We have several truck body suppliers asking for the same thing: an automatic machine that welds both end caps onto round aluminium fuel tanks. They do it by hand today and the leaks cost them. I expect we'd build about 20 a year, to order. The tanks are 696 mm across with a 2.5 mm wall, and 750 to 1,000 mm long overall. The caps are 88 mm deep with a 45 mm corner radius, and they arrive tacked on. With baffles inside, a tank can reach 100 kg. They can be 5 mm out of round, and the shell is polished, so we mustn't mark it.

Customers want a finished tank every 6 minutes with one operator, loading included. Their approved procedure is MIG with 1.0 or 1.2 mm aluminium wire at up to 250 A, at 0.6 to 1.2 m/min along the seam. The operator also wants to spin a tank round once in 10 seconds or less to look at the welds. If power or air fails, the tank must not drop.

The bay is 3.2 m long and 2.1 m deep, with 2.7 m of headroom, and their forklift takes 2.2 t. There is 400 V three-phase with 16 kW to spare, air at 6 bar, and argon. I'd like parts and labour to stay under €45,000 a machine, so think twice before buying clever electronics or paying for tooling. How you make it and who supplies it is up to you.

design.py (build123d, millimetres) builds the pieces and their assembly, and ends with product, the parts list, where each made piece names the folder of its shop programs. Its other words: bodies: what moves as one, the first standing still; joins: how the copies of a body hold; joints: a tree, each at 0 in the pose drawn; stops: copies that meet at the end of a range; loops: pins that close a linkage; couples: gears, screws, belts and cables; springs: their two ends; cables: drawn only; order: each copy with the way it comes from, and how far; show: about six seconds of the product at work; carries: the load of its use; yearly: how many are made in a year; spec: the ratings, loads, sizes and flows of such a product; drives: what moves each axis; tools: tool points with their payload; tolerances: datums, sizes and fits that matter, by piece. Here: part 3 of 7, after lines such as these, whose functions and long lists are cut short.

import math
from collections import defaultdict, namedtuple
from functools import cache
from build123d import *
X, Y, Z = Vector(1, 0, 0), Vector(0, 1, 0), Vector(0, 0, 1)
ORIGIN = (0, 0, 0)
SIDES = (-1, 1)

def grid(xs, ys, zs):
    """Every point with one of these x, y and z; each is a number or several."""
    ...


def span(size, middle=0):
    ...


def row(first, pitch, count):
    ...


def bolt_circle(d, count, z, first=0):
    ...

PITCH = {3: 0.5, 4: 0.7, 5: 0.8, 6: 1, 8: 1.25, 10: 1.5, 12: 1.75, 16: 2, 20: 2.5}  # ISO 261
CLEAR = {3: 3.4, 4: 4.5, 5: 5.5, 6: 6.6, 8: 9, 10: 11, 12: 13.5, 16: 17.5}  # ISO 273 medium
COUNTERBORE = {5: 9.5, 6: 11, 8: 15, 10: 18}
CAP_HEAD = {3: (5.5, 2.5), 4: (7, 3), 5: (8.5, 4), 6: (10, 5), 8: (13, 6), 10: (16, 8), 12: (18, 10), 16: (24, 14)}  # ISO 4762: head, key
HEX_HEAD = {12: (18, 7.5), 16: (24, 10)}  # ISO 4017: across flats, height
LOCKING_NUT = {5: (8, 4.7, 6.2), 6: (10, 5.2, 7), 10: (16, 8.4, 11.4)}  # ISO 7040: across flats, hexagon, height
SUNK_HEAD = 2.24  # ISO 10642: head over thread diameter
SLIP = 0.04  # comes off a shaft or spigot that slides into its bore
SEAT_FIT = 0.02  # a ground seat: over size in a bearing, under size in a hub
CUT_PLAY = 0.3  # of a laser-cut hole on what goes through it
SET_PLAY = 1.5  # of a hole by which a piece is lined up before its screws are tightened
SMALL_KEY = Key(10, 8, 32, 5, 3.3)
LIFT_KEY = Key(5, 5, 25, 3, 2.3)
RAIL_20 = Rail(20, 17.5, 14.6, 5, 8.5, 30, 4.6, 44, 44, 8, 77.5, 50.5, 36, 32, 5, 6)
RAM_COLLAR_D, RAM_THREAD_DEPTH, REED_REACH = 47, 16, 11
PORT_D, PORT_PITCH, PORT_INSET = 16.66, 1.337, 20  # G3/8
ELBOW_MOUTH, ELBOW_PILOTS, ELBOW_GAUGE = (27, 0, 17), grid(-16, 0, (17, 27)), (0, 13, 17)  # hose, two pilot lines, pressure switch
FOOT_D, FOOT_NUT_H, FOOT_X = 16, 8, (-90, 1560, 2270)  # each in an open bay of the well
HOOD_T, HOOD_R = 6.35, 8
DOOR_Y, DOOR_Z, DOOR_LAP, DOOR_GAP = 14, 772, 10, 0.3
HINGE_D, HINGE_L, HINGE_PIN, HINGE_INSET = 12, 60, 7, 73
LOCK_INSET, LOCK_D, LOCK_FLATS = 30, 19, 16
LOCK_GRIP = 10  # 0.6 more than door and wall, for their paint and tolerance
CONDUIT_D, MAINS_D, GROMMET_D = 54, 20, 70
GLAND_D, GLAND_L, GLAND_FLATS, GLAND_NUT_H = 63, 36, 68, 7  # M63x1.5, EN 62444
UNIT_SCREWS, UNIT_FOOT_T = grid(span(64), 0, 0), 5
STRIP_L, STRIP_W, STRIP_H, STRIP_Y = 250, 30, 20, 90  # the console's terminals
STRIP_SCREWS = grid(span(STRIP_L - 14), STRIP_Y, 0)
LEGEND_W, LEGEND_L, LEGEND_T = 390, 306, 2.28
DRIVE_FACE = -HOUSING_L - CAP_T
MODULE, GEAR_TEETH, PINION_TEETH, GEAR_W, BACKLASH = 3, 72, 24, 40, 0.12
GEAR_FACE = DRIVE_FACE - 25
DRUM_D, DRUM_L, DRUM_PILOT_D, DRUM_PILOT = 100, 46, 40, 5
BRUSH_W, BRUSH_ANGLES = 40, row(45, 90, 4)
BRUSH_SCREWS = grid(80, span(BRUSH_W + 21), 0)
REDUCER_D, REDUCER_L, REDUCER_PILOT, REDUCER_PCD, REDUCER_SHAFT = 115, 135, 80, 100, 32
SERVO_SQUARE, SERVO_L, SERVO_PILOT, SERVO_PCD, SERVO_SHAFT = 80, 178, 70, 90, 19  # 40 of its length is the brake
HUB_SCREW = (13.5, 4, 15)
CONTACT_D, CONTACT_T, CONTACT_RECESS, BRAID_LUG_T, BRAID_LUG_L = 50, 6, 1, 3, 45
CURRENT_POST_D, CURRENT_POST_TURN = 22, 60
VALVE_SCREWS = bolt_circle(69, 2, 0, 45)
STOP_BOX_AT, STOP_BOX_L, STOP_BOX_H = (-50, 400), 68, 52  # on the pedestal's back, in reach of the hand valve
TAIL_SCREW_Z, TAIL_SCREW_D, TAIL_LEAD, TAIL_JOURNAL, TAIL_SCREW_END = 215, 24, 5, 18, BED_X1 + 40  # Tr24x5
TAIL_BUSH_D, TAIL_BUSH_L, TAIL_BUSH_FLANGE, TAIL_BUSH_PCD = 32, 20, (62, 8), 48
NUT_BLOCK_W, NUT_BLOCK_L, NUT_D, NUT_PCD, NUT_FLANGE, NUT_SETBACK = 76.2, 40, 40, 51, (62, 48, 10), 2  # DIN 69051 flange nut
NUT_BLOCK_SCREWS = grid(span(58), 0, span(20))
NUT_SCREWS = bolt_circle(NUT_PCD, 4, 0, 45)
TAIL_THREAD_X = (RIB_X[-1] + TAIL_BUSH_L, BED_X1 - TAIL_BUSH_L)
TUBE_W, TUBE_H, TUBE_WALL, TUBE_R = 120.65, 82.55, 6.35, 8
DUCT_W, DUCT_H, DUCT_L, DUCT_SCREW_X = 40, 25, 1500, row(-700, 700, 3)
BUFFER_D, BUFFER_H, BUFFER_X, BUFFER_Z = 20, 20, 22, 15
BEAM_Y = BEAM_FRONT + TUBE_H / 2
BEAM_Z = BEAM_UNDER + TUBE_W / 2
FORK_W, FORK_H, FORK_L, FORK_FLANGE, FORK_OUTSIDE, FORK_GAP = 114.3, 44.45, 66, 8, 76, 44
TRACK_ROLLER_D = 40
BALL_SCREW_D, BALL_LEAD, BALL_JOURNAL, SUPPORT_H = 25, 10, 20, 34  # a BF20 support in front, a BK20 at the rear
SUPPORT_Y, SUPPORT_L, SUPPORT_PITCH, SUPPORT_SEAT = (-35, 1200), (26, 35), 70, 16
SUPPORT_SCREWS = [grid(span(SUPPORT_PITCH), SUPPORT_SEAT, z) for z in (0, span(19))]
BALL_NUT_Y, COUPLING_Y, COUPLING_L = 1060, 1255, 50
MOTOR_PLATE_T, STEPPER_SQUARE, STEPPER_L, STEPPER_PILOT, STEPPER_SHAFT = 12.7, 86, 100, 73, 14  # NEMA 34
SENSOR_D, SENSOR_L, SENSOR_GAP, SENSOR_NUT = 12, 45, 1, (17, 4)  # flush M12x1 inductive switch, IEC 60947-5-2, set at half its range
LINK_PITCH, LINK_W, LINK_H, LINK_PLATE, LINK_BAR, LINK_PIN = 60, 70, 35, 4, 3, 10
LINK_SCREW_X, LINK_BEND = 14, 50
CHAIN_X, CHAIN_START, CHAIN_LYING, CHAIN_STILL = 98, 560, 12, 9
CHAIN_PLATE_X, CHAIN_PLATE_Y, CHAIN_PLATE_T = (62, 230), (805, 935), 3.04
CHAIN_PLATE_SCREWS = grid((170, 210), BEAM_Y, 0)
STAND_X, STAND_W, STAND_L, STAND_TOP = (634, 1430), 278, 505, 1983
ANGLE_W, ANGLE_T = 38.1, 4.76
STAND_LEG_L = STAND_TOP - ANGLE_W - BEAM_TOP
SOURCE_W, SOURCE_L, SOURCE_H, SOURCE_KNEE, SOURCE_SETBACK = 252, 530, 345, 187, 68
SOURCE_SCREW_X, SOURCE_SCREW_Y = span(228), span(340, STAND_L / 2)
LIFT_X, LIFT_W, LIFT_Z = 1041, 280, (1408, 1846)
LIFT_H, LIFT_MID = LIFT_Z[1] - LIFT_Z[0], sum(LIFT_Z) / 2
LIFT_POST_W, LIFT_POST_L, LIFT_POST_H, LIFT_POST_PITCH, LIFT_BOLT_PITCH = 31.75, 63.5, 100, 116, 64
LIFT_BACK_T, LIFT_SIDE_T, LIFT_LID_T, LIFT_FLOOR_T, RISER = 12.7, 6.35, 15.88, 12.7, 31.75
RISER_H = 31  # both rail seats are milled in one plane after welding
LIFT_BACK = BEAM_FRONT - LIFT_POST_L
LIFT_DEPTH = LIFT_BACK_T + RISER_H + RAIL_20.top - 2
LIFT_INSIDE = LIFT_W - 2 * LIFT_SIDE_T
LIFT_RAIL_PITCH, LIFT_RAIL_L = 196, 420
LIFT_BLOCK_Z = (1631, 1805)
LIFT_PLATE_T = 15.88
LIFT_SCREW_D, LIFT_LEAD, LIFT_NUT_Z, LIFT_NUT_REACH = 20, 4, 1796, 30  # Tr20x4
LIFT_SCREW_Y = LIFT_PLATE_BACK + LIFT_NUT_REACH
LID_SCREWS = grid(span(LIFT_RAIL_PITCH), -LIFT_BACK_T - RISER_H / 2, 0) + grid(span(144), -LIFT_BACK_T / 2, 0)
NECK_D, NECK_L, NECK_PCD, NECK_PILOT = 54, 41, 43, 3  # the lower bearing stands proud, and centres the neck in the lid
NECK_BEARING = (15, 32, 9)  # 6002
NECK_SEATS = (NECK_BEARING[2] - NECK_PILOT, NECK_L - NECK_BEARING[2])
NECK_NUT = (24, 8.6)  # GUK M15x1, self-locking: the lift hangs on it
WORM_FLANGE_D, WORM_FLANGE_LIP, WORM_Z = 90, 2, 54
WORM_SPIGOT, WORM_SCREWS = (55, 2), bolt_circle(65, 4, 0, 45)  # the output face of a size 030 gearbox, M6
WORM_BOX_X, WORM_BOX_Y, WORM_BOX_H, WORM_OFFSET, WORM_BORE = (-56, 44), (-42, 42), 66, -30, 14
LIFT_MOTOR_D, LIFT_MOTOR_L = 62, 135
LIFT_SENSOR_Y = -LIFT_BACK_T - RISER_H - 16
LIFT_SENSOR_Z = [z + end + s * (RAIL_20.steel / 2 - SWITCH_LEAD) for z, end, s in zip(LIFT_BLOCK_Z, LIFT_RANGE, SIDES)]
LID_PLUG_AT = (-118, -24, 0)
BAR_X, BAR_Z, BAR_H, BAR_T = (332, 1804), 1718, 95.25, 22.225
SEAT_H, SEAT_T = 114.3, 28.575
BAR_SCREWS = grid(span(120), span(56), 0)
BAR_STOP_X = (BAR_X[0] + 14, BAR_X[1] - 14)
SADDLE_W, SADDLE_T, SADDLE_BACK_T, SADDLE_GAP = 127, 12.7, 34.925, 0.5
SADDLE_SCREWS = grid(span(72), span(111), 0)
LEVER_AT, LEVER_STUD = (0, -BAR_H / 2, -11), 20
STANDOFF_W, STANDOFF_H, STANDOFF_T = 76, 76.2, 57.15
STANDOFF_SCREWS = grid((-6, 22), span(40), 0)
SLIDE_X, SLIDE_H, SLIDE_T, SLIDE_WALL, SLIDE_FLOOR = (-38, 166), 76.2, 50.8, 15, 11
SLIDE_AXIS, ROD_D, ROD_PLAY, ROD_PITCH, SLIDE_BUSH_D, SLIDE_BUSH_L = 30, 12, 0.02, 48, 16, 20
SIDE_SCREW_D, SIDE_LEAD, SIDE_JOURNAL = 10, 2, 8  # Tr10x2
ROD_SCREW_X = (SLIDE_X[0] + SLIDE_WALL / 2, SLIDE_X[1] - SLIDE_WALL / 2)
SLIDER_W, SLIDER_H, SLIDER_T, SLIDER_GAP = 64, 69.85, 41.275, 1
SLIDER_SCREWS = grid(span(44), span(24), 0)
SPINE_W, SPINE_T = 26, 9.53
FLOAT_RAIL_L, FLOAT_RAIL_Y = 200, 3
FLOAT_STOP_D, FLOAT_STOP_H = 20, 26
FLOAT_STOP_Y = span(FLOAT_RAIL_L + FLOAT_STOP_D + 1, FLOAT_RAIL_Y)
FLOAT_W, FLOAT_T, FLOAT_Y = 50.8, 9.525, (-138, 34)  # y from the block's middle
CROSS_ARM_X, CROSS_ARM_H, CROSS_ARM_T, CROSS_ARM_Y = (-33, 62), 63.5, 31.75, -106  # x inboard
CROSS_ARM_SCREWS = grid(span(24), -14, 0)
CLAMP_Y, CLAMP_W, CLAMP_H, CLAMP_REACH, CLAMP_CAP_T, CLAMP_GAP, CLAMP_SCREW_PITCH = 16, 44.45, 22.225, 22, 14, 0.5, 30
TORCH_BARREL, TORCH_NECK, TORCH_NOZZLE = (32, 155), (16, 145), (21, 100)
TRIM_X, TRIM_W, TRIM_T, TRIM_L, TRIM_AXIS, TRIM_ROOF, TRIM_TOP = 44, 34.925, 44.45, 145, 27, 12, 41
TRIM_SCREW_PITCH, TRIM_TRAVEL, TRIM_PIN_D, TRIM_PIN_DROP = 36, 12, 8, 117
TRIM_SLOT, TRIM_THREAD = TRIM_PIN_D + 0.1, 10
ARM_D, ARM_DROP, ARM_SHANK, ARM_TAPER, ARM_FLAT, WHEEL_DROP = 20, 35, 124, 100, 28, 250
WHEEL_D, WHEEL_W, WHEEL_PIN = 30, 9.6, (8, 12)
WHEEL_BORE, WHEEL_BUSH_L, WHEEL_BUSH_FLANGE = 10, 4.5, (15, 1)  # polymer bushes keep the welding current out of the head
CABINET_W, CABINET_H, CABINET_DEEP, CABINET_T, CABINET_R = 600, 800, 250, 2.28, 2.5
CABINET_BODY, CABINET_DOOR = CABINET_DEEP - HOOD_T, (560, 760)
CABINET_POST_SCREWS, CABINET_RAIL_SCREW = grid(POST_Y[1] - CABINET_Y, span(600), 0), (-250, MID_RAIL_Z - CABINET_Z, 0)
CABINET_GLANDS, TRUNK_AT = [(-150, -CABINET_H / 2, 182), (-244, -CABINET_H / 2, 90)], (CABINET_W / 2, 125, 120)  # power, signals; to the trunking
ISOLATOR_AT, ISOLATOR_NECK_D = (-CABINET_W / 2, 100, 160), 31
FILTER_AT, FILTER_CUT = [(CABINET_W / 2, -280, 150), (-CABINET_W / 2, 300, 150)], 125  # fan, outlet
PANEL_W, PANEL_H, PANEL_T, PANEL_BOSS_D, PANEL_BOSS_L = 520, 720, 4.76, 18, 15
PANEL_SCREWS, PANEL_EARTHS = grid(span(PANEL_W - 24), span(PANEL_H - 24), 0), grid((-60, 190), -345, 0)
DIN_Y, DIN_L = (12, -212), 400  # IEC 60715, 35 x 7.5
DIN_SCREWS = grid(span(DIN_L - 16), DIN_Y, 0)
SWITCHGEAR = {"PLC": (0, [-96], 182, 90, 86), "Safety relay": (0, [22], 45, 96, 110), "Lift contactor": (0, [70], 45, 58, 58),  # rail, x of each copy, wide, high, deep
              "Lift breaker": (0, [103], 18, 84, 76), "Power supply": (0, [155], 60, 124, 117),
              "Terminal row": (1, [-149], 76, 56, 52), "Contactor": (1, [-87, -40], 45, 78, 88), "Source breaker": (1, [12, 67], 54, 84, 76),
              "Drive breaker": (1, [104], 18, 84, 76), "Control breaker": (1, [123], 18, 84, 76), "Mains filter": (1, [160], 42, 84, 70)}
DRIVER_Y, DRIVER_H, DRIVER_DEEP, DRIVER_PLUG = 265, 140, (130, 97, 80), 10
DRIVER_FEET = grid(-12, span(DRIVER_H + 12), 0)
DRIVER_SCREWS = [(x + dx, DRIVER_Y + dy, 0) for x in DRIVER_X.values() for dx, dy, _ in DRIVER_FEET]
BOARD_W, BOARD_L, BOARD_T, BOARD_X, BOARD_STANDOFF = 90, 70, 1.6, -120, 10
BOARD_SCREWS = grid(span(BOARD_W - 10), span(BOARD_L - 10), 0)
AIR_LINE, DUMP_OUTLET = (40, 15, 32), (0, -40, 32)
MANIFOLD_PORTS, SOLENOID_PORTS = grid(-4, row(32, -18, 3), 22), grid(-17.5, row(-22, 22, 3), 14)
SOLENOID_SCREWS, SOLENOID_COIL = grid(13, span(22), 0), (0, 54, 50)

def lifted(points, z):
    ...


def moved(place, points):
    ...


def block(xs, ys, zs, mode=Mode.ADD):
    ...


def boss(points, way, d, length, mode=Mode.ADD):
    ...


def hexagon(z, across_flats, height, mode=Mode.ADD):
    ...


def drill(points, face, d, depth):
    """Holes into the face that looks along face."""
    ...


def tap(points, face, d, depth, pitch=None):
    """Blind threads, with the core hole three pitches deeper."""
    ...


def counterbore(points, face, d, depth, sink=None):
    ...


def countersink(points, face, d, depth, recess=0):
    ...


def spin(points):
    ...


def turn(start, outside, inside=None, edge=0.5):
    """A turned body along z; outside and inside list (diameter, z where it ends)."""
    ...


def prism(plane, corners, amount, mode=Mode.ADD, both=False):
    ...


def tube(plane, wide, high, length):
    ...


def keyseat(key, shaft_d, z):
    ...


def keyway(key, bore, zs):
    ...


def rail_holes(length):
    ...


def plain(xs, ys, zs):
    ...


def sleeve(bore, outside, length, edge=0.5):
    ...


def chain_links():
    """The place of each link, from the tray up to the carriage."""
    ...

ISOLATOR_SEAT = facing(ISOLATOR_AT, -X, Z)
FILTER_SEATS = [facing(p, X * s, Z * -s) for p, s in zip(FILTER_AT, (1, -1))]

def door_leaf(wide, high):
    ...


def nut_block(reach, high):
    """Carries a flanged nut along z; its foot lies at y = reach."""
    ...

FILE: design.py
def make_track_roller():
    return sleeve(SLIDE_BUSH_D, TRACK_ROLLER_D, FORK_GAP - 1, 1)


def make_chain_plate():
    with BuildPart() as plate:
        block([x - CHAIN_X for x in CHAIN_PLATE_X], [y - BEAM_Y for y in CHAIN_PLATE_Y], (0, CHAIN_PLATE_T))
        fillet(plate.edges().filter_by(Axis.Z), 5)
        drill(moved(Pos(-CHAIN_X, -BEAM_Y), CHAIN_PLATE_SCREWS), -Z, CLEAR[6], CHAIN_PLATE_T)
        drill([(LINK_SCREW_X, chain_links()[-1].position.Y - LINK_PITCH / 2 - BEAM_Y, 0)], -Z, CLEAR[5], CHAIN_PLATE_T)
    return plate.part


def make_stand_bearer():
    with BuildPart() as bearer:
        tube(Plane.YZ.offset(-STAND_W / 2), TUBE_H, TUBE_H, STAND_W)
    return bearer.part


def angle_bar(length):
    block((0, ANGLE_W), (0, ANGLE_T), (0, length))
    block((0, ANGLE_T), (0, ANGLE_W), (0, length))


def make_stand_leg():
    with BuildPart() as leg:
        angle_bar(STAND_LEG_L)
    return leg.part


def mitred_angle(length):
    angle_bar(length)
    for end, way in ((0, 1), (length, -1)):
        prism(Plane.XZ, [(0, end), (ANGLE_W, end), (ANGLE_W, end + way * ANGLE_W)], -ANGLE_W, Mode.SUBTRACT)


def make_stand_side():
    with BuildPart() as rail:
        mitred_angle(STAND_L)
        drill(grid(STAND_W / 2 + SOURCE_SCREW_X[0], 0, SOURCE_SCREW_Y), -Y, CLEAR[6], ANGLE_T)
    return rail.part


def make_stand_end():
    with BuildPart() as rail:
        mitred_angle(STAND_W)
    return rail.part


# ================================================================ lift
def make_lift_post():
    with BuildPart() as post:
        block(span(LIFT_POST_W), (0, LIFT_POST_L), span(LIFT_POST_H))
        tap(grid(0, 0, span(LIFT_BOLT_PITCH)), -Y, 12, 22)
    return post.part


def make_lift_back():
    with BuildPart() as plate:
        block(span(LIFT_INSIDE), (-LIFT_BACK_T, 0), span(LIFT_H))
        drill(grid(span(LIFT_POST_PITCH), 0, span(LIFT_BOLT_PITCH, BEAM_Z - LIFT_MID)), Y, CLEAR[12], LIFT_BACK_T)
        tap(lifted(LID_SCREWS[2:], LIFT_H / 2), Z, 6, 13)
    return plate.part


def make_rail_riser():
    length = LIFT_H - LIFT_FLOOR_T
    with BuildPart() as riser:
        block(span(RISER), (0, RISER_H), span(length))
        tap(grid(0, 0, rail_holes(LIFT_RAIL_L)), -Y, RAIL_20.screw, 10)
        tap([(0, RISER_H / 2, length / 2)], Z, 6, 13)
    return riser.part


def make_lift_side():
    return plain(span(LIFT_SIDE_T), (-LIFT_DEPTH, 0), span(LIFT_H))


def make_lift_switch_side():
    with BuildPart() as plate:
        add(make_lift_side())
        drill(grid(LIFT_SIDE_T / 2, LIFT_SENSOR_Y, [z - LIFT_MID for z in LIFT_SENSOR_Z]), X, SENSOR_D, LIFT_SIDE_T)
    return plate.part


def make_lift_floor():
    with BuildPart() as plate:
        block(span(LIFT_INSIDE), (-LIFT_DEPTH, -LIFT_BACK_T), (0, LIFT_FLOOR_T))
        drill([(0, LIFT_SCREW_Y - LIFT_BACK, 0)], -Z, SLIDE_BUSH_D, LIFT_FLOOR_T)
    return plate.part


def make_lift_lid():
    screw = Pos(0, LIFT_SCREW_Y - LIFT_BACK)
    with BuildPart() as lid:
        with BuildSketch() as outline:
            Rectangle(LIFT_W, LIFT_DEPTH, align=(Align.CENTER, Align.MAX))
        extrude(amount=LIFT_LID_T)
        counterbore(lifted(LID_SCREWS, LIFT_LID_T), Z, 6, LIFT_LID_T)
        drill([LID_PLUG_AT], -Z, SENSOR_D, LIFT_LID_T)
        drill([screw.position], -Z, LIFT_SCREW_D + 2, LIFT_LID_T)
        drill([screw.position + Z * LIFT_LID_T], Z, NECK_BEARING[1] + 0.5, NECK_PILOT + 1)
        counterbore(moved(screw, bolt_circle(NECK_PCD, 4, 0, 45)), -Z, 5, LIFT_LID_T, 9)
    return lid.part


def make_bearing_neck():
    seat = NECK_BEARING[1]
    with BuildPart() as neck:
        turn(0, [(NECK_D - SLIP, NECK_L)], [(seat, NECK_SEATS[0]), (seat - 4, NECK_SEATS[1]), (seat, NECK_L)])
        drill(bolt_circle(NECK_PCD, 4, NECK_L, 45), Z, CLEAR[5], NECK_L)
    return neck.part


def make_neck_spacer():
    return sleeve(NECK_BEARING[0] + 0.5, LIFT_SCREW_D, NECK_SEATS[1] - NECK_SEATS[0], 0.3)


def make_gearbox_flange():
    recess = WORM_Z - WORM_SPIGOT[1] - 0.5
    with BuildPart() as flange:
        turn(NECK_L - WORM_FLANGE_LIP, [(WORM_FLANGE_D, WORM_Z)], [(NECK_D, NECK_L), (NECK_BEARING[1] + 1, recess), (WORM_SPIGOT[0], WORM_Z)])
        drill(bolt_circle(NECK_PCD, 4, recess, 45), Z, 5, recess - NECK_L)
        drill(lifted(WORM_SCREWS, WORM_Z), Z, CLEAR[6], WORM_Z)
    return flange.part


def make_lift_nut_block():
    return nut_block(LIFT_NUT_REACH, 57.15)


def lift_block_screws():
    return [p for x in span(LIFT_RAIL_PITCH) for z in LIFT_BLOCK_Z for p in grid(span(RAIL_20.across, x), span(RAIL_20.along, z - BAR_Z), 0)]


def lift_nut_screws():
    return [(x, LIFT_NUT_Z - BAR_Z + z, 0) for x, _, z in NUT_BLOCK_SCREWS]


def make_lift_plate():
    with BuildPart() as plate:
        block(span(LIFT_W), [z - BAR_Z for z in LIFT_Z], (-LIFT_PLATE_T, 0))
        counterbore(lift_block_screws(), Z, 5, LIFT_PLATE_T, 5.2)
        counterbore(lift_nut_screws(), Z, 8, LIFT_PLATE_T)
        counterbore(lifted(BAR_SCREWS, -LIFT_PLATE_T), -Z, 8, LIFT_PLATE_T)
    return plate.part


def make_bar_seat():
    with BuildPart() as seat:
        block(span(LIFT_W), span(SEAT_H), (0, SEAT_T))
        block(span(LIFT_W), span(BAR_H + 0.2), (SEAT_T - BAR_T, SEAT_T), Mode.SUBTRACT)
        drill(BAR_SCREWS, -Z, CLEAR[8], SEAT_T)
    return seat.part


def make_torch_bar():
    with BuildPart() as bar:
        block([x - LIFT_X for x in BAR_X], span(BAR_H), (0, BAR_T))
        tap(BAR_SCREWS + grid([x - LIFT_X for x in BAR_STOP_X], 0, 0), -Z, 8, 14)
    return bar.part


# ================================================================ heads
def make_saddle_back():
    with BuildPart() as back:
        block(span(SADDLE_W), span(SADDLE_W), (-SADDLE_BACK_T, 0))
        block(span(SADDLE_W), span(BAR_H + 0.2), (SADDLE_GAP - BAR_T, 0), Mode.SUBTRACT)
        tap(SADDLE_SCREWS, Z, 8, 16)
        drill([LEVER_AT], Y, 8, (SADDLE_W - BAR_H) / 2)
    return back.part


def make_saddle_plate():
    with BuildPart() as plate:
        block(span(SADDLE_W), span(SADDLE_W), (0, SADDLE_T))
        drill(SADDLE_SCREWS, -Z, CLEAR[8], SADDLE_T)
        drill(STANDOFF_SCREWS, -Z, 8, SADDLE_T)
    return plate.part


def make_saddle_block():
    with BuildPart() as spacer:
        block(span(STANDOFF_W), span(STANDOFF_H), (0, STANDOFF_T))
        drill(STANDOFF_SCREWS, -Z, CLEAR[8], STANDOFF_T)
    return spacer.part


def make_slide_frame():
    left, right = SLIDE_X
    with BuildPart() as frame:
        block(SLIDE_X, span(SLIDE_H), (0, SLIDE_T))
        block((left + SLIDE_WALL, right - SLIDE_WALL), span(SLIDE_H), (SLIDE_FLOOR, SLIDE_T), Mode.SUBTRACT)
        drill(grid(right, span(ROD_PITCH), SLIDE_AXIS), X, ROD_D, right - left)
        drill([(right, 0, SLIDE_AXIS)], X, SIDE_SCREW_D, SLIDE_WALL)
        drill([(left, 0, SLIDE_AXIS)], -X, SIDE_JOURNAL, SLIDE_WALL)
        for side in SIDES:
            drill(grid(ROD_SCREW_X, side * SLIDE_H / 2, SLIDE_AXIS), Y * side, 5, (SLIDE_H - ROD_PITCH) / 2)
        countersink(lifted(STANDOFF_SCREWS, SLIDE_FLOOR), Z, 8, SLIDE_FLOOR)
    return frame.part


def make_slider():
    back = SLIDE_FLOOR + SLIDER_GAP - SLIDE_AXIS
    with BuildPart() as slider:
        block(span(SLIDER_W), span(SLIDER_H), (back, back + SLIDER_T))
        drill(grid(SLIDER_W / 2, row(-ROD_PITCH / 2, ROD_PITCH / 2, 3), 0), X, SLIDE_BUSH_D, SLIDER_W)
        tap(lifted(SLIDER_SCREWS, back + SLIDER_T), Z, 5, 12)
    return slider.part


def make_float_spine():
    with BuildPart() as spine:
        with BuildSketch() as outline:
            Rectangle(SLIDER_W, SLIDER_H)
            with Locations((0, FLOAT_RAIL_Y)):
                Rectangle(SPINE_W, FLOAT_RAIL_L + 2 * FLOAT_STOP_D + 2)
            fillet(outline.vertices(), 3)
        extrude(amount=-SPINE_T)
        countersink(SLIDER_SCREWS, Z, 5, SPINE_T)
        drill(grid(0, [FLOAT_RAIL_Y + y for y in rail_holes(FLOAT_RAIL_L)], 0), Z, RAIL_20.screw, SPINE_T)
        drill(grid(0, FLOAT_STOP_Y, 0), Z, 8, SPINE_T)
    return spine.part


def make_float_stop():
    with BuildPart() as stop:
        turn(0, [(FLOAT_STOP_D, FLOAT_STOP_H)])
        countersink([(0, 0, FLOAT_STOP_H)], Z, 8, FLOAT_STOP_H)
    return stop.part


def make_float_plate():
    with BuildPart() as plate:
        block(span(FLOAT_W), FLOAT_Y, (-FLOAT_T, 0))
        counterbore(grid(span(RAIL_20.across), span(RAIL_20.along), 0), Z, 5, FLOAT_T, 5)
        drill(moved(Pos(0, CROSS_ARM_Y), CROSS_ARM_SCREWS), Z, 8, FLOAT_T)
    return plate.part


def make_cross_arm():
    """Turned over for the other head."""
    with BuildPart() as arm:
        block(CROSS_ARM_X, span(CROSS_ARM_H), span(CROSS_ARM_T))
        drill(lifted(CROSS_ARM_SCREWS, CROSS_ARM_T / 2), Z, CLEAR[8], CROSS_ARM_T)
        drill(grid(TRIM_X, span(TRIM_SCREW_PITCH), CROSS_ARM_T / 2), Z, CLEAR[6], CROSS_ARM_T)
        tap([(CROSS_ARM_X[0], CLAMP_Y, 0)], -X, 6, 16)
    return arm.part


def clamp_half(deep):
    """The torch's axis is y; the half lies under it."""
    block(span(CLAMP_W), span(CLAMP_H), (-deep, -CLAMP_GAP))
    drill([(0, CLAMP_H / 2, 0)], Y, TORCH_NECK[0], CLAMP_H)


def make_torch_clamp():
    with BuildPart() as clamp:
        clamp_half(CLAMP_REACH)
        counterbore([ORIGIN], Z, 6, CLAMP_REACH, 15)
        drill(grid(span(CLAMP_SCREW_PITCH), 0, 0), Z, 5, CLAMP_REACH)
    return clamp.part


def make_torch_cap():
    with BuildPart() as cap:
        clamp_half(CLAMP_CAP_T)
        drill(grid(span(CLAMP_SCREW_PITCH), 0, 0), Z, CLEAR[5], CLAMP_CAP_T)
    return cap.part


def make_trim_body():
    with BuildPart() as body:
        block(span(TRIM_W), (TRIM_AXIS - TRIM_T, TRIM_AXIS), (-TRIM_L, 0))
        drill([(0, 0, -TRIM_L)], -Z, ARM_D, TRIM_L - TRIM_ROOF - 4)
        drill([(0, 0, -TRIM_L)], -Z, ARM_D - 0.5, TRIM_L - TRIM_ROOF)
        drill([ORIGIN], Z, SIDE_JOURNAL + 0.2, TRIM_ROOF)
        with BuildSketch(Plane.XZ):
            with Locations((0, -TRIM_PIN_DROP)):
                SlotCenterToCenter(2 * TRIM_TRAVEL, TRIM_SLOT, rotation=90)
        extrude(amount=TRIM_T, mode=Mode.SUBTRACT)
        tap(grid(0, TRIM_AXIS, span(TRIM_SCREW_PITCH, -TRIM_TOP)), Y, 6, 10)
    return body.part


def make_trim_screw():
    with BuildPart() as screw:
        turn(-TRIM_ROOF - 46, [(TRIM_THREAD, -TRIM_ROOF - 7), (7.5, -TRIM_ROOF - 4), (15, -TRIM_ROOF), (SIDE_JOURNAL - SLIP, 12)])
    return screw.part


def make_follower_arm():
    """z = 0 is its top."""
    tip, axle = -ARM_SHANK - ARM_TAPER, ARM_DROP - WHEEL_DROP
    shank = (ARM_D - 0.05) / 2
    with BuildPart() as arm:
        spin([(0, tip), (ARM_D / 2, tip), (15, -ARM_SHANK - 10), (15, -ARM_SHANK), (shank, -ARM_SHANK), (shank, -1), (shank - 1, 0), (0, 0)])
        block((0, ARM_D), span(2 * ARM_D), (tip, tip + ARM_FLAT), Mode.SUBTRACT)
        drill([(0, 0, axle)], X, 6, ARM_D)
        drill([(0, -ARM_D / 2, ARM_DROP - TRIM_PIN_DROP)], -Y, TRIM_PIN_D, ARM_D)
        tap([ORIGIN], Z, TRIM_THREAD, 38)
    return arm.part


def make_follower_wheel():
    return sleeve(WHEEL_BORE, WHEEL_D, WHEEL_W, 1)

# ================================================================ control cabinet
def cabinet_section(inset=0):
    with BuildSketch(Plane.XZ) as section:
        with Locations((0, inset)):
            Rectangle(CABINET_W - 2 * inset, CABINET_BODY, align=(Align.CENTER, Align.MIN))
        fillet(section.vertices().group_by(Axis.Y)[0], CABINET_R + CABINET_T - inset)
    return section.sketch


def make_cabinet_shell():
    with BuildPart() as shell:
        extrude(cabinet_section(), amount=CABINET_H / 2 - CABINET_T, both=True)
        extrude(cabinet_section(CABINET_T), amount=CABINET_H / 2, both=True, mode=Mode.SUBTRACT)
        drill(CABINET_POST_SCREWS + [CABINET_RAIL_SCREW], -Z, 8 + SET_PLAY, CABINET_T)
        drill([TRUNK_AT], X, GLAND_D + 2 * CUT_PLAY, CABINET_T)
        drill([ISOLATOR_AT], -X, ISOLATOR_NECK_D + SET_PLAY, CABINET_T)
        drill(moved(ISOLATOR_SEAT, UNIT_SCREWS), -X, CLEAR[5], CABINET_T)
        with BuildSketch(*[Plane(seat) for seat in FILTER_SEATS]):
            Rectangle(FILTER_CUT, FILTER_CUT)
        extrude(amount=-CABINET_T, mode=Mode.SUBTRACT)
    return shell.part


def make_cabinet_roof():
    with BuildPart() as plate:
        extrude(cabinet_section(), amount=CABINET_T, dir=Y)
    return plate.part


def make_cabinet_floor():
    with BuildPart() as plate:
        add(make_cabinet_roof())
        drill(moved(Pos(0, CABINET_H / 2), CABINET_GLANDS), -Y, GLAND_D + 2 * CUT_PLAY, CABINET_T)
    return plate.part


def make_cabinet_front():
    with BuildPart() as frame:
        with BuildSketch():
            Rectangle(CABINET_W, CABINET_H)
            RectangleRounded(*(size - 2 * DOOR_LAP for size in CABINET_DOOR), 10, mode=Mode.SUBTRACT)
        extrude(amount=HOOD_T)
    return frame.part


def make_cabinet_door():
    return door_leaf(*CABINET_DOOR)


def make_panel_boss():
    with BuildPart() as post:
        turn(0, [(PANEL_BOSS_D, PANEL_BOSS_L)])
        drill([ORIGIN], -Z, 6, PANEL_BOSS_L)
    return post.part


def make_backplate():
    with BuildPart() as plate:
        with BuildSketch():
            RectangleRounded(PANEL_W, PANEL_H, 5)
        extrude(amount=-PANEL_T)
        drill(PANEL_SCREWS, Z, 6 + SET_PLAY, PANEL_T)
        drill(PANEL_EARTHS, Z, 6, PANEL_T)
        drill(DIN_SCREWS + DRIVER_SCREWS, Z, 4, PANEL_T)
        drill(moved(Pos(BOARD_X, DRIVER_Y), BOARD_SCREWS), Z, 3, PANEL_T)
    return plate.part


def make_trigger_board():
    with BuildPart() as board:
        block(span(BOARD_W), span(BOARD_L), (0, BOARD_T))
        drill(BOARD_SCREWS, -Z, 3.2, BOARD_T)
    return board.part


# ================================================================ bought: fasteners
SCREW_STANDARD = {"Cap screw": "ISO4762", "Sunk screw": "ISO10642", "Button screw": "ISO7380", "Hex bolt": "ISO4017", "Set screw": "ISO4026"}


@cache
def make_screw(kind, d, length):
    r, tip = d / 2, PITCH[d] / 2
    shank = [(r, tip - length), (r - tip, -length), (0, -length)]
    with BuildPart() as screw:
        if kind == "Cap screw":
            head = CAP_HEAD[d][0] / 2
            spin(shank + [(0, d), (head - d / 10, d), (head, 0.9 * d), (head, 0), (r, 0)])
            hexagon(d, CAP_HEAD[d][1], -0.55 * d, Mode.SUBTRACT)
        elif kind == "Sunk screw":
            spin(shank + [(0, 0), (SUNK_HEAD * r, 0), (r, r - SUNK_HEAD * r)])
            hexagon(0, round(0.65 * d), -0.4 * d, Mode.SUBTRACT)
        elif kind == "Button screw":
            spin(shank + [(0, 0.55 * d), (0.42 * d, 0.55 * d), (0.78 * d, 0.36 * d), (0.95 * d, 0.1 * d), (0.95 * d, 0), (r, 0)])
            hexagon(0.55 * d, 0.625 * d, -0.35 * d, Mode.SUBTRACT)
        else:
            spin(shank + [(0, 0), (r, 0)])
            if kind == "Hex bolt":
                hexagon(0, *HEX_HEAD[d])
            else:
                hexagon(0, r, -r, Mode.SUBTRACT)
    return screw.part


def hex_nut(d, across_flats, height):
    with BuildPart() as nut:
        hexagon(0, across_flats, height)
        drill([ORIGIN], -Z, d, height)
    return nut.part


def locking_nut(d):
    flats, body, height = LOCKING_NUT[d]
    with BuildPart() as nut:
        add(hex_nut(d, flats, body))
        spin([(d / 2, body), (0.47 * flats, body), (0.4 * flats, height), (d / 2, height)])
    return nut.part


def slotted_nut(d, outside, height):
    with BuildPart() as nut:
        turn(0, [(outside, height)], [(d, height)])
        with PolarLocations(outside / 2, 4):
            Box(outside / 12 + 1, outside / 12 + 1, 3 * height, mode=Mode.SUBTRACT)
    return nut.part


def parallel_key(key):
    with BuildPart() as piece:
        with BuildSketch(Plane.YZ):
            SlotOverall(key.length, key.width, rotation=90)
        extrude(amount=key.height)
    return piece.part


def shoulder_screw(d, length, thread, thread_l, head, head_h):
    with BuildPart() as screw:
        turn(-thread_l, [(thread, 0), (d - SLIP, length), (head, length + head_h)], edge=0.3)
        hexagon(length + head_h, d / 2, -0.6 * head_h, Mode.SUBTRACT)
    return screw.part


def pin(d, length):
    with BuildPart() as piece:
        turn(0, [(d, length)])
    return piece.part


def make_board_standoff():
    with BuildPart() as standoff:
        hexagon(0, 5.5, BOARD_STANDOFF)
        boss([ORIGIN], -Z, 3, 6)
        drill([(0, 0, BOARD_STANDOFF)], Z, 3, 7)
    return standoff.part


def make_levelling_foot():
    with BuildPart() as foot:
        spin([(0, 0), (40, 0), (40, 7), (18, 14), (FOOT_D / 2, 14), (FOOT_D / 2, 80), (0, 80)])
        hexagon(14, *HEX_HEAD[FOOT_D])
    return foot.part


def make_buffer():
    with BuildPart() as buffer:
        turn(-8, [(6, 0), (BUFFER_D, BUFFER_H)])
    return buffer.part


def star_knob(d):
    with BuildPart() as knob:
        turn(0, [(20, 13), (d, 13 + d / 4)], [(SIDE_JOURNAL, 14), (0, 13 + d / 4)], 1)
        with PolarLocations(0.56 * d, 5):
            Cylinder(0.2 * d, 2 * d, mode=Mode.SUBTRACT)
        drill([(10, 0, 6)], X, 4, 10)
    return knob.part


def make_clamp_lever():
    """z = 0 is the tip of its stud."""
    with BuildPart() as lever:
        turn(0, [(8, LEVER_STUD), (13, LEVER_STUD + 30)])
        boss([(0, 0, LEVER_STUD + 23)], X.rotate(Axis.Y, -20), 9, 58)
    return lever.part


def make_grease_nipple():
    with BuildPart() as nipple:
        turn(-5.5, [(6, 0), (4.5, 6), (6.5, 10)])
        hexagon(0, 7, 3)
    return nipple.part


def make_wheel_bush():
    with BuildPart() as bush:
        turn(-WHEEL_BUSH_L, [(WHEEL_BORE + SLIP, 0), WHEEL_BUSH_FLANGE], [(WHEEL_PIN[0] + SLIP, WHEEL_BUSH_FLANGE[1])], 0)
    return bush.part


# ================================================================ bought: bearings, seals, guides, screws
def taper_cup(b):
    slope = math.tan(math.radians(b.angle))
    with BuildPart() as cup:
        spin([(0.04 - b.apex * slope, 0), (b.outside / 2 - 1.2, 0), (b.outside / 2, 1.2), (b.outside / 2, b.cup), (0.04 + (b.cup - b.apex) * slope, b.cup)])
    return cup.part


def taper_cone(b):
    half, long = math.radians(b.angle - b.lean), 0.68 * b.cone
    low, high = b.width - 0.87 * b.cone, b.width - 0.19 * b.cone
    r_low, r_high = ((z - b.apex) * math.tan(math.radians(b.lean) - half) + 0.2 for z in (low, high))
    with BuildPart() as cone:
        spin([(b.bore / 2, b.width - b.cone), (r_low + 0.12 * b.roller, b.width - b.cone), (r_low + 0.12 * b.roller, low), (r_low, low), (r_high, high),
              (r_high + 0.35 * b.roller, high), (r_high + 0.35 * b.roller, b.width), (b.bore / 2 + 1.2, b.width), (b.bore / 2, b.width - 1.2)])
        with Locations(*[Rot(0, 0, 360 * k / b.rollers) * Pos(0, 0, b.apex) * Rot(0, b.lean, 0) * Pos(0, 0, b.reach) for k in range(b.rollers)]):
            Cone((b.reach - long / 2) * math.tan(half), (b.reach + long / 2) * math.tan(half), long)
    return cone.part


def lip_seal(shaft, outside, wide):
    r, room = shaft / 2, (outside - shaft) / 2
    case = [(0.93, 0), (1, 0.1), (1, 0.9), (0.93, 1), (0.76, 1), (0.72, 0.95), (0.72, 0.28)]
    lip = [(0.3, 0.28), (0.3, 0.95), (0.23, 0.95), (0, 0.72), (0.205, 0.28), (0.22, 0)]
    with BuildPart() as seal:
        spin([(r + a * room, b * wide) for a, b in case] + [(r + a * wide, b * wide) for a, b in lip])
    return seal.part


def rail_section(rail, length, play, mode):
    w, n, h = rail.width / 2 + play, rail.waist / 2 + play, rail.height
    half = [(w, -play), (w, h * 0.45), (n, h * 0.58), (n, h * 0.68), (w, h * 0.8), (w, h * 0.95 + play), (w - h * 0.05, h + play)]
    prism(Plane.YZ, half + [(-y, z) for y, z in half[::-1]], length / 2, mode, True)


def profile_rail(rail, length):
    with BuildPart() as bar:
        rail_section(rail, length, 0, Mode.ADD)
        drill(grid(rail_holes(length), 0, rail.height), Z, rail.screw + 1, rail.height)
        drill(grid(rail_holes(length), 0, rail.height), Z, COUNTERBORE[rail.screw], rail.sink)
    return bar.part


def rail_block(rail):
    with BuildPart() as runner:
        block(span(rail.steel), span(rail.body), (rail.gap, rail.top))
        block(span(rail.steel), span(rail.wide), (rail.top - rail.flange, rail.top))
        block(span(rail.long), span(rail.body - 1), (rail.gap, rail.top - 1.5))
        rail_section(rail, rail.long, 0.15, Mode.SUBTRACT)
        drill(grid(span(rail.along), span(rail.across), rail.top), Z, rail.thread, rail.deep)
    return runner.part


def flange_nut(bore):
    d, flats, thick = NUT_FLANGE
    with BuildPart() as nut:
        turn(NUT_SETBACK - NUT_BLOCK_L, [(NUT_D - SLIP, 0), (d, thick)], [(bore + 0.1, thick)])
        block(span(d), span(flats), (-NUT_BLOCK_L, thick), Mode.INTERSECT)
        drill(NUT_SCREWS + bolt_circle(NUT_PCD, 2, 0), -Z, CLEAR[6], thick)
    return nut.part


def make_tail_lead_screw():
    start, end = TAIL_THREAD_X
    square = TAIL_SCREW_END - start - 30
    with BuildPart() as screw:
        turn(-TAIL_BUSH_L - 6, [(TAIL_JOURNAL - 0.06, 1), (TAIL_SCREW_D, end - start - 1), (TAIL_JOURNAL - 0.06, square)])
        block(span(12), span(12), (square, TAIL_SCREW_END - start))  # takes a DIN 469 crank or a ratchet
    return screw.part


def make_ball_screw():
    front, rear = SUPPORT_Y
    with BuildPart() as screw:
        turn(-SUPPORT_L[0] / 2, [(BALL_JOURNAL, SUPPORT_L[0] / 2), (BALL_SCREW_D, rear - front - SUPPORT_L[1] / 2), (BALL_JOURNAL, rear - front + SUPPORT_L[1]), (17, COUPLING_Y + 22 - front)])
    return screw.part


def screw_support(end):
    length = SUPPORT_L[end]
    with BuildPart() as housing:
        block(span(SUPPORT_PITCH + 18), (-SUPPORT_H, SUPPORT_SEAT), span(length))
        block(span(52), (0, 26), span(length))
        drill([(0, 0, length / 2)], Z, 30.1, length)
        drill([(0, 0, length / 2)], Z, 42, 1.5)
        drill(SUPPORT_SCREWS[end], Y, CLEAR[8], SUPPORT_H + SUPPORT_SEAT)
    return housing.part


def make_coupling():
    with BuildPart() as coupling:
        turn(0, [(40, 18), (37, COUPLING_L - 18), (40, COUPLING_L)], [(17, 24), (STEPPER_SHAFT, COUPLING_L)])
        drill(grid(20, 0, (9, COUPLING_L - 9)), X, 6, 20)
    return coupling.part


def make_lift_screw():
    floor = -LIFT_LID_T - LIFT_H
    with BuildPart() as screw:
        turn(floor, [(ROD_D - SLIP, floor + 22), (LIFT_SCREW_D, -NECK_PILOT), (NECK_BEARING[0], NECK_L + NECK_NUT[1] + 2), (WORM_BORE, WORM_Z + 50)])
        keyseat(LIFT_KEY, WORM_BORE, WORM_Z + WORM_BOX_H / 2)
    return screw.part


def make_side_screw():
    length = SLIDE_X[1] - SLIDE_X[0]
    with BuildPart() as screw:
        turn(-10, [(6, 1.5), (SIDE_JOURNAL - SLIP, SLIDE_WALL + 0.1), (SIDE_SCREW_D - SLIP, length + 2), (SIDE_JOURNAL - SLIP, length + 14)], edge=0)
    return screw.part


# ================================================================ bought: motors and reducers
def make_reducer_housing():
    with BuildPart() as housing:
        block(span(100), span(100), (-REDUCER_L, 30 - REDUCER_L))
        fillet(housing.edges().filter_by(Axis.Z), 8)
        turn(30 - REDUCER_L, [(REDUCER_D, 0), (REDUCER_PILOT - SLIP, 4)])
        drill([(0, 0, 4)], Z, 40.1, REDUCER_L + 4)
        drill([(0, 0, -REDUCER_L)], -Z, SERVO_PILOT, 4)
        drill([(HUB_SCREW[0], 50, HUB_SCREW[2] - REDUCER_L)], Y, 11, 50)
        drill(bolt_circle(REDUCER_PCD, 4, 0, 45), Z, 10, 20)
        drill(bolt_circle(SERVO_PCD, 4, -REDUCER_L, 45), -Z, 6, 14)
    return housing.part


def make_reducer_output():
    shoulder = DRIVE_FACE - GEAR_FACE
    with BuildPart() as shaft:
        turn(-89, [(40, shoulder), (REDUCER_SHAFT - SEAT_FIT, shoulder + GEAR_W - 1)])
        keyseat(SMALL_KEY, REDUCER_SHAFT, shoulder + GEAR_W / 2)
        drill([(0, 0, shoulder + GEAR_W - 1)], Z, 12, 26)
        drill([(0, 0, -89)], -Z, 16.1, 21)
    return shaft.part


def make_reducer_input():
    """Sun shaft and slit hub; z = 0 is the motor's face."""
    with BuildPart() as shaft:
        turn(5, [(40, 45.8), (16, 66)], [(SERVO_SHAFT, 39), (0, 66)])
        block((0, 20), span(1.5), (5, 30), Mode.SUBTRACT)
        drill([HUB_SCREW], Y, 5, 20)
        drill([HUB_SCREW], Y, CLEAR[5], HUB_SCREW[1])
        drill([HUB_SCREW], -Y, COUNTERBORE[5], 20)
    return shaft.part


def motor_case(square, length, pilot, screws, shaft):
    """A flanged motor behind z = 0, with an encoder cap and two sockets."""
    with BuildPart() as case:
        block(span(square), span(square), (20 - length, 0))
        chamfer(case.edges().filter_by(Axis.Z), 3)
        for x, y, _ in screws:
            block((x - math.copysign(6.5, x), 2 * x), (y - math.copysign(6.5, y), 2 * y), (-length, -10), Mode.SUBTRACT)
        turn(-length, [(square - 16, 0), (pilot - SLIP, 2)], edge=0.8)
        boss(grid(0, square / 2, (32 - length, 58 - length)), Y, 18, 14)
        drill(screws, Z, CLEAR[6], 10)
        drill([(0, 0, 2)], Z, shaft + 0.1, length - 6)
        drill([(0, 0, -19.9)], Z, square / 2 + 1, length - 49.8)
    return case.part


def motor_rotor(square, length, shaft):
    with BuildPart() as rotor:
        turn(10 - length, [(shaft, 30 - length), (square / 2, -20), (shaft, 37)])
    return rotor.part


def make_worm_box():
    worm = (WORM_OFFSET, WORM_BOX_Y[0], WORM_BOX_H / 2)
    with BuildPart() as box:
        block(WORM_BOX_X, WORM_BOX_Y, (0, WORM_BOX_H))
        fillet(box.edges().filter_by(Axis.Z), 4)
        block((WORM_BOX_X[1] - 20, WORM_BOX_X[1]), WORM_BOX_Y, (12, WORM_BOX_H - 12), Mode.SUBTRACT)
        block((WORM_OFFSET + 22, WORM_BOX_X[1]), (WORM_BOX_Y[0], WORM_BOX_Y[0] + 4), (12, WORM_BOX_H - 12), Mode.SUBTRACT)
        block((WORM_BOX_X[0], WORM_BOX_X[0] + 2), span(56), (14, WORM_BOX_H - 14), Mode.SUBTRACT)
        boss([ORIGIN], Z, 70, WORM_BOX_H)
        boss([ORIGIN], -Z, WORM_SPIGOT[0] - SLIP, WORM_SPIGOT[1])
        drill([worm], -Y, 32, 3)
        boss([worm], Y, 26, 3)
        boss([(WORM_OFFSET, WORM_BOX_Y[1], WORM_BOX_H / 2)], Y, LIFT_MOTOR_D + 4, 10)
        drill(grid((WORM_BOX_X[0] + 10, WORM_BOX_X[1] - 10), WORM_BOX_Y[0], (6, WORM_BOX_H - 6)), -Y, 6.5, 10)
        drill([(0, 0, WORM_BOX_H)], Z, 25.1, WORM_BOX_H + WORM_SPIGOT[1])
        drill([(0, 0, WORM_BOX_H / 2 - 7.05)], -Z, 49, 14.1)
        drill(WORM_SCREWS, -Z, 6, 11)
    return box.part


def make_worm_output():
    with BuildPart() as shaft:
        turn(0.5, [(25, WORM_BOX_H / 2 - 7), (48, WORM_BOX_H / 2 + 7), (25, WORM_BOX_H)], [(WORM_BORE + 0.02, WORM_BOX_H)])
        keyway(LIFT_KEY, WORM_BORE, (0, WORM_BOX_H))
    return shaft.part


def make_lift_motor():
    with BuildPart() as motor:
        turn(0, [(LIFT_MOTOR_D, LIFT_MOTOR_L - 22), (LIFT_MOTOR_D - 14, LIFT_MOTOR_L)], edge=2)
    return motor.part


# ================================================================ bought: air
def ram_ports(ram):
    return grid(0, ram.square / 2, (-PORT_INSET, PORT_INSET - ram.body))


def ram_caps(ram):
    corners = grid(span(ram.pattern), span(ram.pattern), 0)
    with BuildPart() as caps:
        for zs in ((-ram.cap, 0), (-ram.body, ram.cap - ram.body)):
            block(span(ram.square), span(ram.square), zs)
        fillet(caps.edges().filter_by(Axis.Z), 7)
        boss(corners, -Z, ram.screw, ram.body)
        boss([ORIGIN], Z, RAM_COLLAR_D - 0.1, ram.collar)
        drill([(0, 0, ram.collar)], Z, ram.rod + 0.1, ram.collar + ram.cap)
        drill(corners, Z, ram.screw, RAM_THREAD_DEPTH)
        drill(lifted(corners, -ram.body), -Z, ram.screw + 3, 5)
        drill(ram_ports(ram), Y, PORT_D, 10)
    return caps.part


def ram_barrel(ram):
    return sleeve(ram.bore, ram.bore + 6, ram.body - 2 * ram.cap, 0)


def ram_rod(ram):
    with BuildPart() as rod:
        turn(ram.cap - ram.body, [(ram.bore - 0.1, -ram.cap - ram.stroke), (ram.rod, ram.shoulder), (ram.thread, ram.shoulder + ram.nose)])
    return rod.part


def reed_switch(ram):
    """Clips on a tie rod; x points away from the barrel."""
    with BuildPart() as switch:
        block((-0.5, REED_REACH), span(ram.screw + 3), span(28))
        drill([(0, 0, 14)], Z, ram.screw, 28)
    return switch.part


def make_air_elbow():
    """Lets air out of the cylinder only while the opposite hose is under pressure."""
    with BuildPart() as elbow:
        hexagon(0, 20, 6)
        turn(-8, [(PORT_D, 0), (18, 34)])
        boss([ELBOW_MOUTH], -X, 16, ELBOW_MOUTH[0])
        boss(ELBOW_PILOTS, X, 9, 12)
    return elbow.part


def make_gauge_elbow():
    with BuildPart() as elbow:
        add(make_air_elbow())
        boss([ELBOW_GAUGE], -Y, 11, 8)
        drill([ELBOW_GAUGE], Y, 5, 6)
    return elbow.part


def make_clamp_switch():
    with BuildPart() as switch:
        turn(-5, [(5, 0), (14, 30)])
    return switch.part


def make_hand_valve():
    with BuildPart() as valve:
        block(span(62), span(62), (0, 8))
        fillet(valve.edges().filter_by(Axis.Z), 6)
        spin([(0, 8), (28, 8), (28, 36), (22, 48), (12, 52), (0, 52)])
        for way in (X, Y, -Y):
            boss([(0, 0, 21)], way, 17, 52)
        boss(grid(0, span(88), 21), X, 14, 20)
        drill(VALVE_SCREWS, -Z, CLEAR[5], 8)
        drill([(0, 0, 52)], Z, 10.1, 20)
    return valve.part


def make_valve_lever():
    with BuildPart() as lever:
        turn(32, [(10, 52.2), (22, 66)])
        boss([(0, 0, 59)], Y, 8, 40)
        boss([(0, 36, 59)], Y, 16, 44)
    return lever.part


def solenoid_valve(coils):
    """The first port is the supply; there is an outlet for each coil."""
    with BuildPart() as valve:
        block(span(35), span(72), (0, 22))
        for side in (1, -1)[:coils]:
            block(span(29), span(36, side * SOLENOID_COIL[1]), (0, SOLENOID_COIL[2]))
        boss(SOLENOID_PORTS[:coils + 1], -X, 15, 20)
        drill(SOLENOID_SCREWS, -Z, 4.3, 22)
    return valve.part


def make_air_manifold():
    with BuildPart() as manifold:
        block(span(35), span(84), (0, 22))
        boss(MANIFOLD_PORTS, Z, 15, 20)
        block(span(24), (-42, -18), (22, 55))  # pressure switch
        drill(SOLENOID_SCREWS, -Z, CLEAR[4], 22)
    return manifold.part


def unit_foot():
    block(span(78), span(30), (0, UNIT_FOOT_T))
    drill(UNIT_SCREWS, -Z, CLEAR[5], UNIT_FOOT_T)


def make_filter_regulator():
    with BuildPart() as unit:
        unit_foot()
        block(span(50), span(44), (5, 58))
        boss([(0, -22, 32)], -Y, 40, 90)
        boss([(0, 0, 58)], Z, 40, 18)
        boss([(0, 22, 32)], Y, 30, 28)  # the shut-off knob, which takes a padlock
        boss([AIR_LINE], -X, 13, 2 * AIR_LINE[0])
    return unit.part


def make_dump_valve():
    with BuildPart() as unit:
        unit_foot()
        block(span(50), span(44), (5, 58))
        block(span(30), (22, 70), (10, SOLENOID_COIL[2]))
        boss([(0, 0, 58)], Z, 20, 30)  # silencer
        boss([(0, *AIR_LINE[1:])], -X, 13, AIR_LINE[0])
        boss([DUMP_OUTLET], Y, 15, 20)
    return unit.part


def make_gas_inlet():
    with BuildPart() as unit:
        unit_foot()
        block(span(44), span(30), (5, 30))
        boss(grid(span(22), -15, 18), -Y, 15, 18)
        boss([(0, 15, 18)], Y, 13, 24)
    return unit.part


# ================================================================ bought: electrics
def make_earth_lug():
    with BuildPart() as lug:
        boss([ORIGIN], Z, 12, 1)
        block(span(7), (0, 20), (0, 1))
        boss([(0, 11, 3.5)], Y, 6.5, 9)
        drill([ORIGIN], -Z, 6.5, 1)
    return lug.part


def make_braid_lug():
    with BuildPart() as lug:
        boss([ORIGIN], Z, CURRENT_POST_D, BRAID_LUG_T)
        block(span(16), (0, BRAID_LUG_L), (0, BRAID_LUG_T))
        block(span(16), (CONTACT_D / 2 + 3, BRAID_LUG_L), (0, 7))
        drill([ORIGIN], -Z, 6.5, BRAID_LUG_T)
    return lug.part


def make_terminal_strip():
    with BuildPart() as strip:
        block(span(STRIP_L), span(STRIP_W, STRIP_Y), (0, STRIP_H))
        drill(STRIP_SCREWS, -Z, CLEAR[5], STRIP_H)
        drill(grid(row(-103.5, 9, 24), STRIP_Y, STRIP_H), Z, 5.2, 4)
    return strip.part


def make_stop_box():
    with BuildPart() as box:
        unit_foot()
        block(span(52), span(STOP_BOX_L), (0, STOP_BOX_H))
        boss([(0, 0, STOP_BOX_H)], Z, 29.5, 12)
        drill([(0, 0, STOP_BOX_H + 12)], Z, 23, 4)
    return box.part


def cabinet_filter(deep):
    with BuildPart() as grille:
        block(span(FILTER_CUT + 25), span(FILTER_CUT + 25), (0, 8))
        block(span(FILTER_CUT), span(FILTER_CUT), (-deep, 0))
        block(span(FILTER_CUT + 1.6), span(20), (-CABINET_T - 3, -CABINET_T))  # two catches
        for y in row(-50, 20, 6):
            block(span(FILTER_CUT - 10), span(12, y), (-CABINET_T, 8), Mode.SUBTRACT)
        drill([(0, 0, -CABINET_T)], Z, FILTER_CUT - 9, deep)
    return grille.part


def make_isolator():
    with BuildPart() as unit:
        unit_foot()
        block(span(52), span(76), (0, 60))
        boss([(0, 0, 60)], Z, 44, 8)
        block(span(10), span(48), (68, 86))
        turn(-10, [(ISOLATOR_NECK_D, 0)], [(ISOLATOR_NECK_D - 5, 0)], 0)  # lines the hole in the wall
    return unit.part


def panel_unit(wide, deep):
    """A drive with a foot plate, cooling fins and a row of terminals."""
    with BuildPart() as unit:
        block(span(wide), span(DRIVER_H + 24), (0, 2))
        block(span(wide), span(DRIVER_H), (0, deep))
        for z in row(12, 14, int(deep // 14) - 1):
            block((-wide / 2, 10 - wide / 2), span(DRIVER_H), (z, z + 8), Mode.SUBTRACT)
        block(span(14), (-DRIVER_H / 2 - DRIVER_PLUG, 0), (8, deep - 8))
        drill(DRIVER_FEET, -Z, CLEAR[4], 2)
    return unit.part


def make_din_rail():
    half = [(13.5, 0), (13.5, 6.5), (17.5, 6.5), (17.5, 7.5), (12.5, 7.5), (12.5, 1)]
    with BuildPart() as rail:
        prism(Plane.YZ, half + [(-y, z) for y, z in half[::-1]], DIN_L / 2, both=True)
        drill(grid(span(DIN_L - 16), 0, 0), -Z, CLEAR[4], 1)
    return rail.part


def rail_unit(name):
    """Switchgear that clips on the rail, with a row of screw terminals above and below."""
    _, _, wide, high, deep = SWITCHGEAR[name]
    with BuildPart() as unit:
        block(span(wide), span(high), (4, deep - 16))
        block(span(wide), span(high - 36), (deep - 16, deep))
        block(span(wide), span(35), (6.5, 7.5), Mode.SUBTRACT)
        block(span(wide), span(33.8), (4, 7.5), Mode.SUBTRACT)
        poles = int(wide // 14)
        drill(grid(row(-7 * (poles - 1), 14, poles), span(high - 18), deep - 16), Z, 6.2, 4)
    return unit.part


def make_sensor():
    with BuildPart() as sensor:
        turn(-SENSOR_L, [(SENSOR_D - 2, 8 - SENSOR_L), (SENSOR_D, 0)])
    return sensor.part


def make_lid_plug():
    with BuildPart() as plug:
        turn(-10, [(SENSOR_D, 0), (24, 30), (18, 52), (12, 70)], edge=1)
    return plug.part


def make_grommet():
    with BuildPart() as grommet:
        turn(-HOOD_T - 3, [(GROMMET_D + 6, -HOOD_T), (GROMMET_D, 0), (GROMMET_D + 6, 3)], [(CONDUIT_D + 4, 3)])
    return grommet.part


def gland(bores):
    with BuildPart() as body:
        hexagon(0, GLAND_FLATS, 8)
        turn(-15, [(GLAND_D, 10), (GLAND_FLATS, GLAND_L)], edge=1)
        for d, depth in bores:
            drill([(0, 0, GLAND_L)], Z, d, depth)
    return body.part


def make_conduit_gland():
    return gland([(CONDUIT_D, GLAND_L), (MAINS_D, GLAND_L + 15)])


def make_cable_gland():
    return gland([(CONDUIT_D, GLAND_L + 15)])


def make_cable_duct():
    with BuildPart() as duct:
        block(span(DUCT_L), span(DUCT_W), (-DUCT_H, 0))
        block(span(DUCT_L), span(DUCT_W - 4), (2 - DUCT_H, -2), Mode.SUBTRACT)
        with BuildSketch():
            with Locations([(x, 0) for x in DUCT_SCREW_X]):
                SlotOverall(14, CLEAR[5])
        extrude(amount=-2, mode=Mode.SUBTRACT)
        drill(grid(DUCT_SCREW_X, 0, -DUCT_H), -Z, 12.5, 2)
    return duct.part


def make_chain_link():
    outer = LINK_W / 2 - LINK_PLATE
    inner, bar = outer - LINK_PLATE - 0.2, span(18, LINK_PITCH / 2)
    with BuildPart() as link:
        for side in SIDES:
            boss([(side * outer, 0, 0)], X * side, LINK_H, LINK_PLATE)
            block((side * outer, side * LINK_W / 2), (0, LINK_PITCH - LINK_H / 2 - 0.5), span(LINK_H))
            boss([(side * inner, LINK_PITCH, 0)], X * side, LINK_H, LINK_PLATE)
            block((side * inner, side * (outer - 0.2)), (bar[0], LINK_PITCH), span(LINK_H))
            block((side * inner, side * outer), bar, span(LINK_H))
            boss([(side * inner, LINK_PITCH, 0)], X * side, LINK_PIN, 2 * LINK_PLATE)
            block(span(2 * outer), bar, (side * LINK_H / 2, side * (LINK_H / 2 - LINK_BAR)))
        drill([(LINK_W / 2, 0, 0)], X, LINK_PIN + 0.2, LINK_W)
        for side in SIDES:
            counterbore([(-side * LINK_SCREW_X, LINK_PITCH / 2, side * LINK_H / 2)], Z * side, 5, LINK_H, LINK_H - LINK_BAR)
    return link.part


def make_brush_holder():
    """x is radial, from the drum's axis."""
    with BuildPart() as holder:
        block((DRUM_D / 2 + 3, 100), span(BRUSH_W + 8), (0, 28))
        block(span(20, BRUSH_SCREWS[0][0]), span(BRUSH_W + 35), (0, 6))
        block((DRUM_D / 2, 86), span(BRUSH_W + 0.1), (3.95, 24.05), Mode.SUBTRACT)
        drill(BRUSH_SCREWS, -Z, CLEAR[5], 6)
    return holder.part


def make_brush():
    with BuildPart() as brush:
        block((DRUM_D / 2 - 5, 86), span(BRUSH_W), (4, 24))
        drill([ORIGIN], -Z, DRUM_D, 28)
    return brush.part


def operator_bezel():
    turn(-16, [(22, 0), (29.5, 12)], edge=0.8)


def make_bezel():
    with BuildPart() as bezel:
        operator_bezel()
        drill([(0, 0, 12)], Z, 23, 4)
    return bezel.part


def make_button_cap():
    with BuildPart() as cap:
        boss([(0, 0, 8)], Z, 23, 9)
        fillet(cap.edges().sort_by(Axis.Z)[-1], 2)
    return cap.part


def make_mushroom():
    with BuildPart() as head:
        turn(8, [(23, 28), (42, 40)], edge=0)
        fillet(head.edges().sort_by(Axis.Z)[-1], 6)
    return head.part


def make_lamp():
    with BuildPart() as lamp:
        turn(-16, [(22, 0), (29.5, 19)], edge=0)
        fillet(lamp.edges().sort_by(Axis.Z)[-1], 4)
    return lamp.part


def make_selector():
    with BuildPart() as selector:
        operator_bezel()
        prism(Plane.YZ, [(-20, 12), (14, 12), (12, 30), (-18, 26)], 4, both=True)
    return selector.part


def make_contact_block():
    with BuildPart() as contacts:
        boss([(0, 0, -LEGEND_T)], -Z, 30, 16)
        block(span(30), span(40), (-52, -16 - LEGEND_T))
        drill([(0, 0, -LEGEND_T)], Z, 22, 15)
    return contacts.part


# ================================================================ bought: door fittings
def make_hinge_pin_half():
    with BuildPart() as half:
        turn(-HINGE_L / 2, [(HINGE_D, 0), (HINGE_PIN, 22)], edge=0)
        fillet(half.edges().sort_by(Axis.Z)[0], 4)
    return half.part


def make_hinge_socket_half():
    with BuildPart() as half:
        turn(0, [(HINGE_D, HINGE_L / 2)], [(HINGE_PIN + 0.2, 23), (0, HINGE_L / 2)], 0)
        fillet(half.edges().sort_by(Axis.Z)[-1], 4)
    return half.part


def make_lock_barrel():
    with BuildPart() as barrel:
        turn(-LOCK_GRIP, [(LOCK_D, 0), (23, 4)], [(13.1, 1.95), (16.1, 4)])
        for side in SIDES:
            block(span(LOCK_D), (side * LOCK_FLATS / 2, side * LOCK_D), (-LOCK_GRIP, 0), Mode.SUBTRACT)
    return barrel.part


def make_lock_plug():
    with BuildPart() as plug:
        turn(-LOCK_GRIP - 0.1, [(13, 2), (16, 4)], edge=0)
        block(span(8), span(8), (-LOCK_GRIP - 2.1, 0))
        block(span(2.3), span(7.8), (-2, 4), Mode.SUBTRACT)
        drill([(0, 0, -LOCK_GRIP - 2.1)], -Z, 4, 9)
    return plug.part


def make_lock_cam():
    with BuildPart() as cam:
        block((-8, 30), span(16), (-2, 0))
        boss([(0, 0, -2)], -Z, 14, 1)
        block(span(8.1), span(8.1), (-2, 0), Mode.SUBTRACT)
        drill([ORIGIN], Z, CLEAR[4], 3)
    return cam.part


# ================================================================ bought: welding gear
def source_side(inset):
    return [(inset, 0), (SOURCE_L, 0), (SOURCE_L, SOURCE_H), (SOURCE_SETBACK + inset, SOURCE_H), (inset, SOURCE_KNEE)]
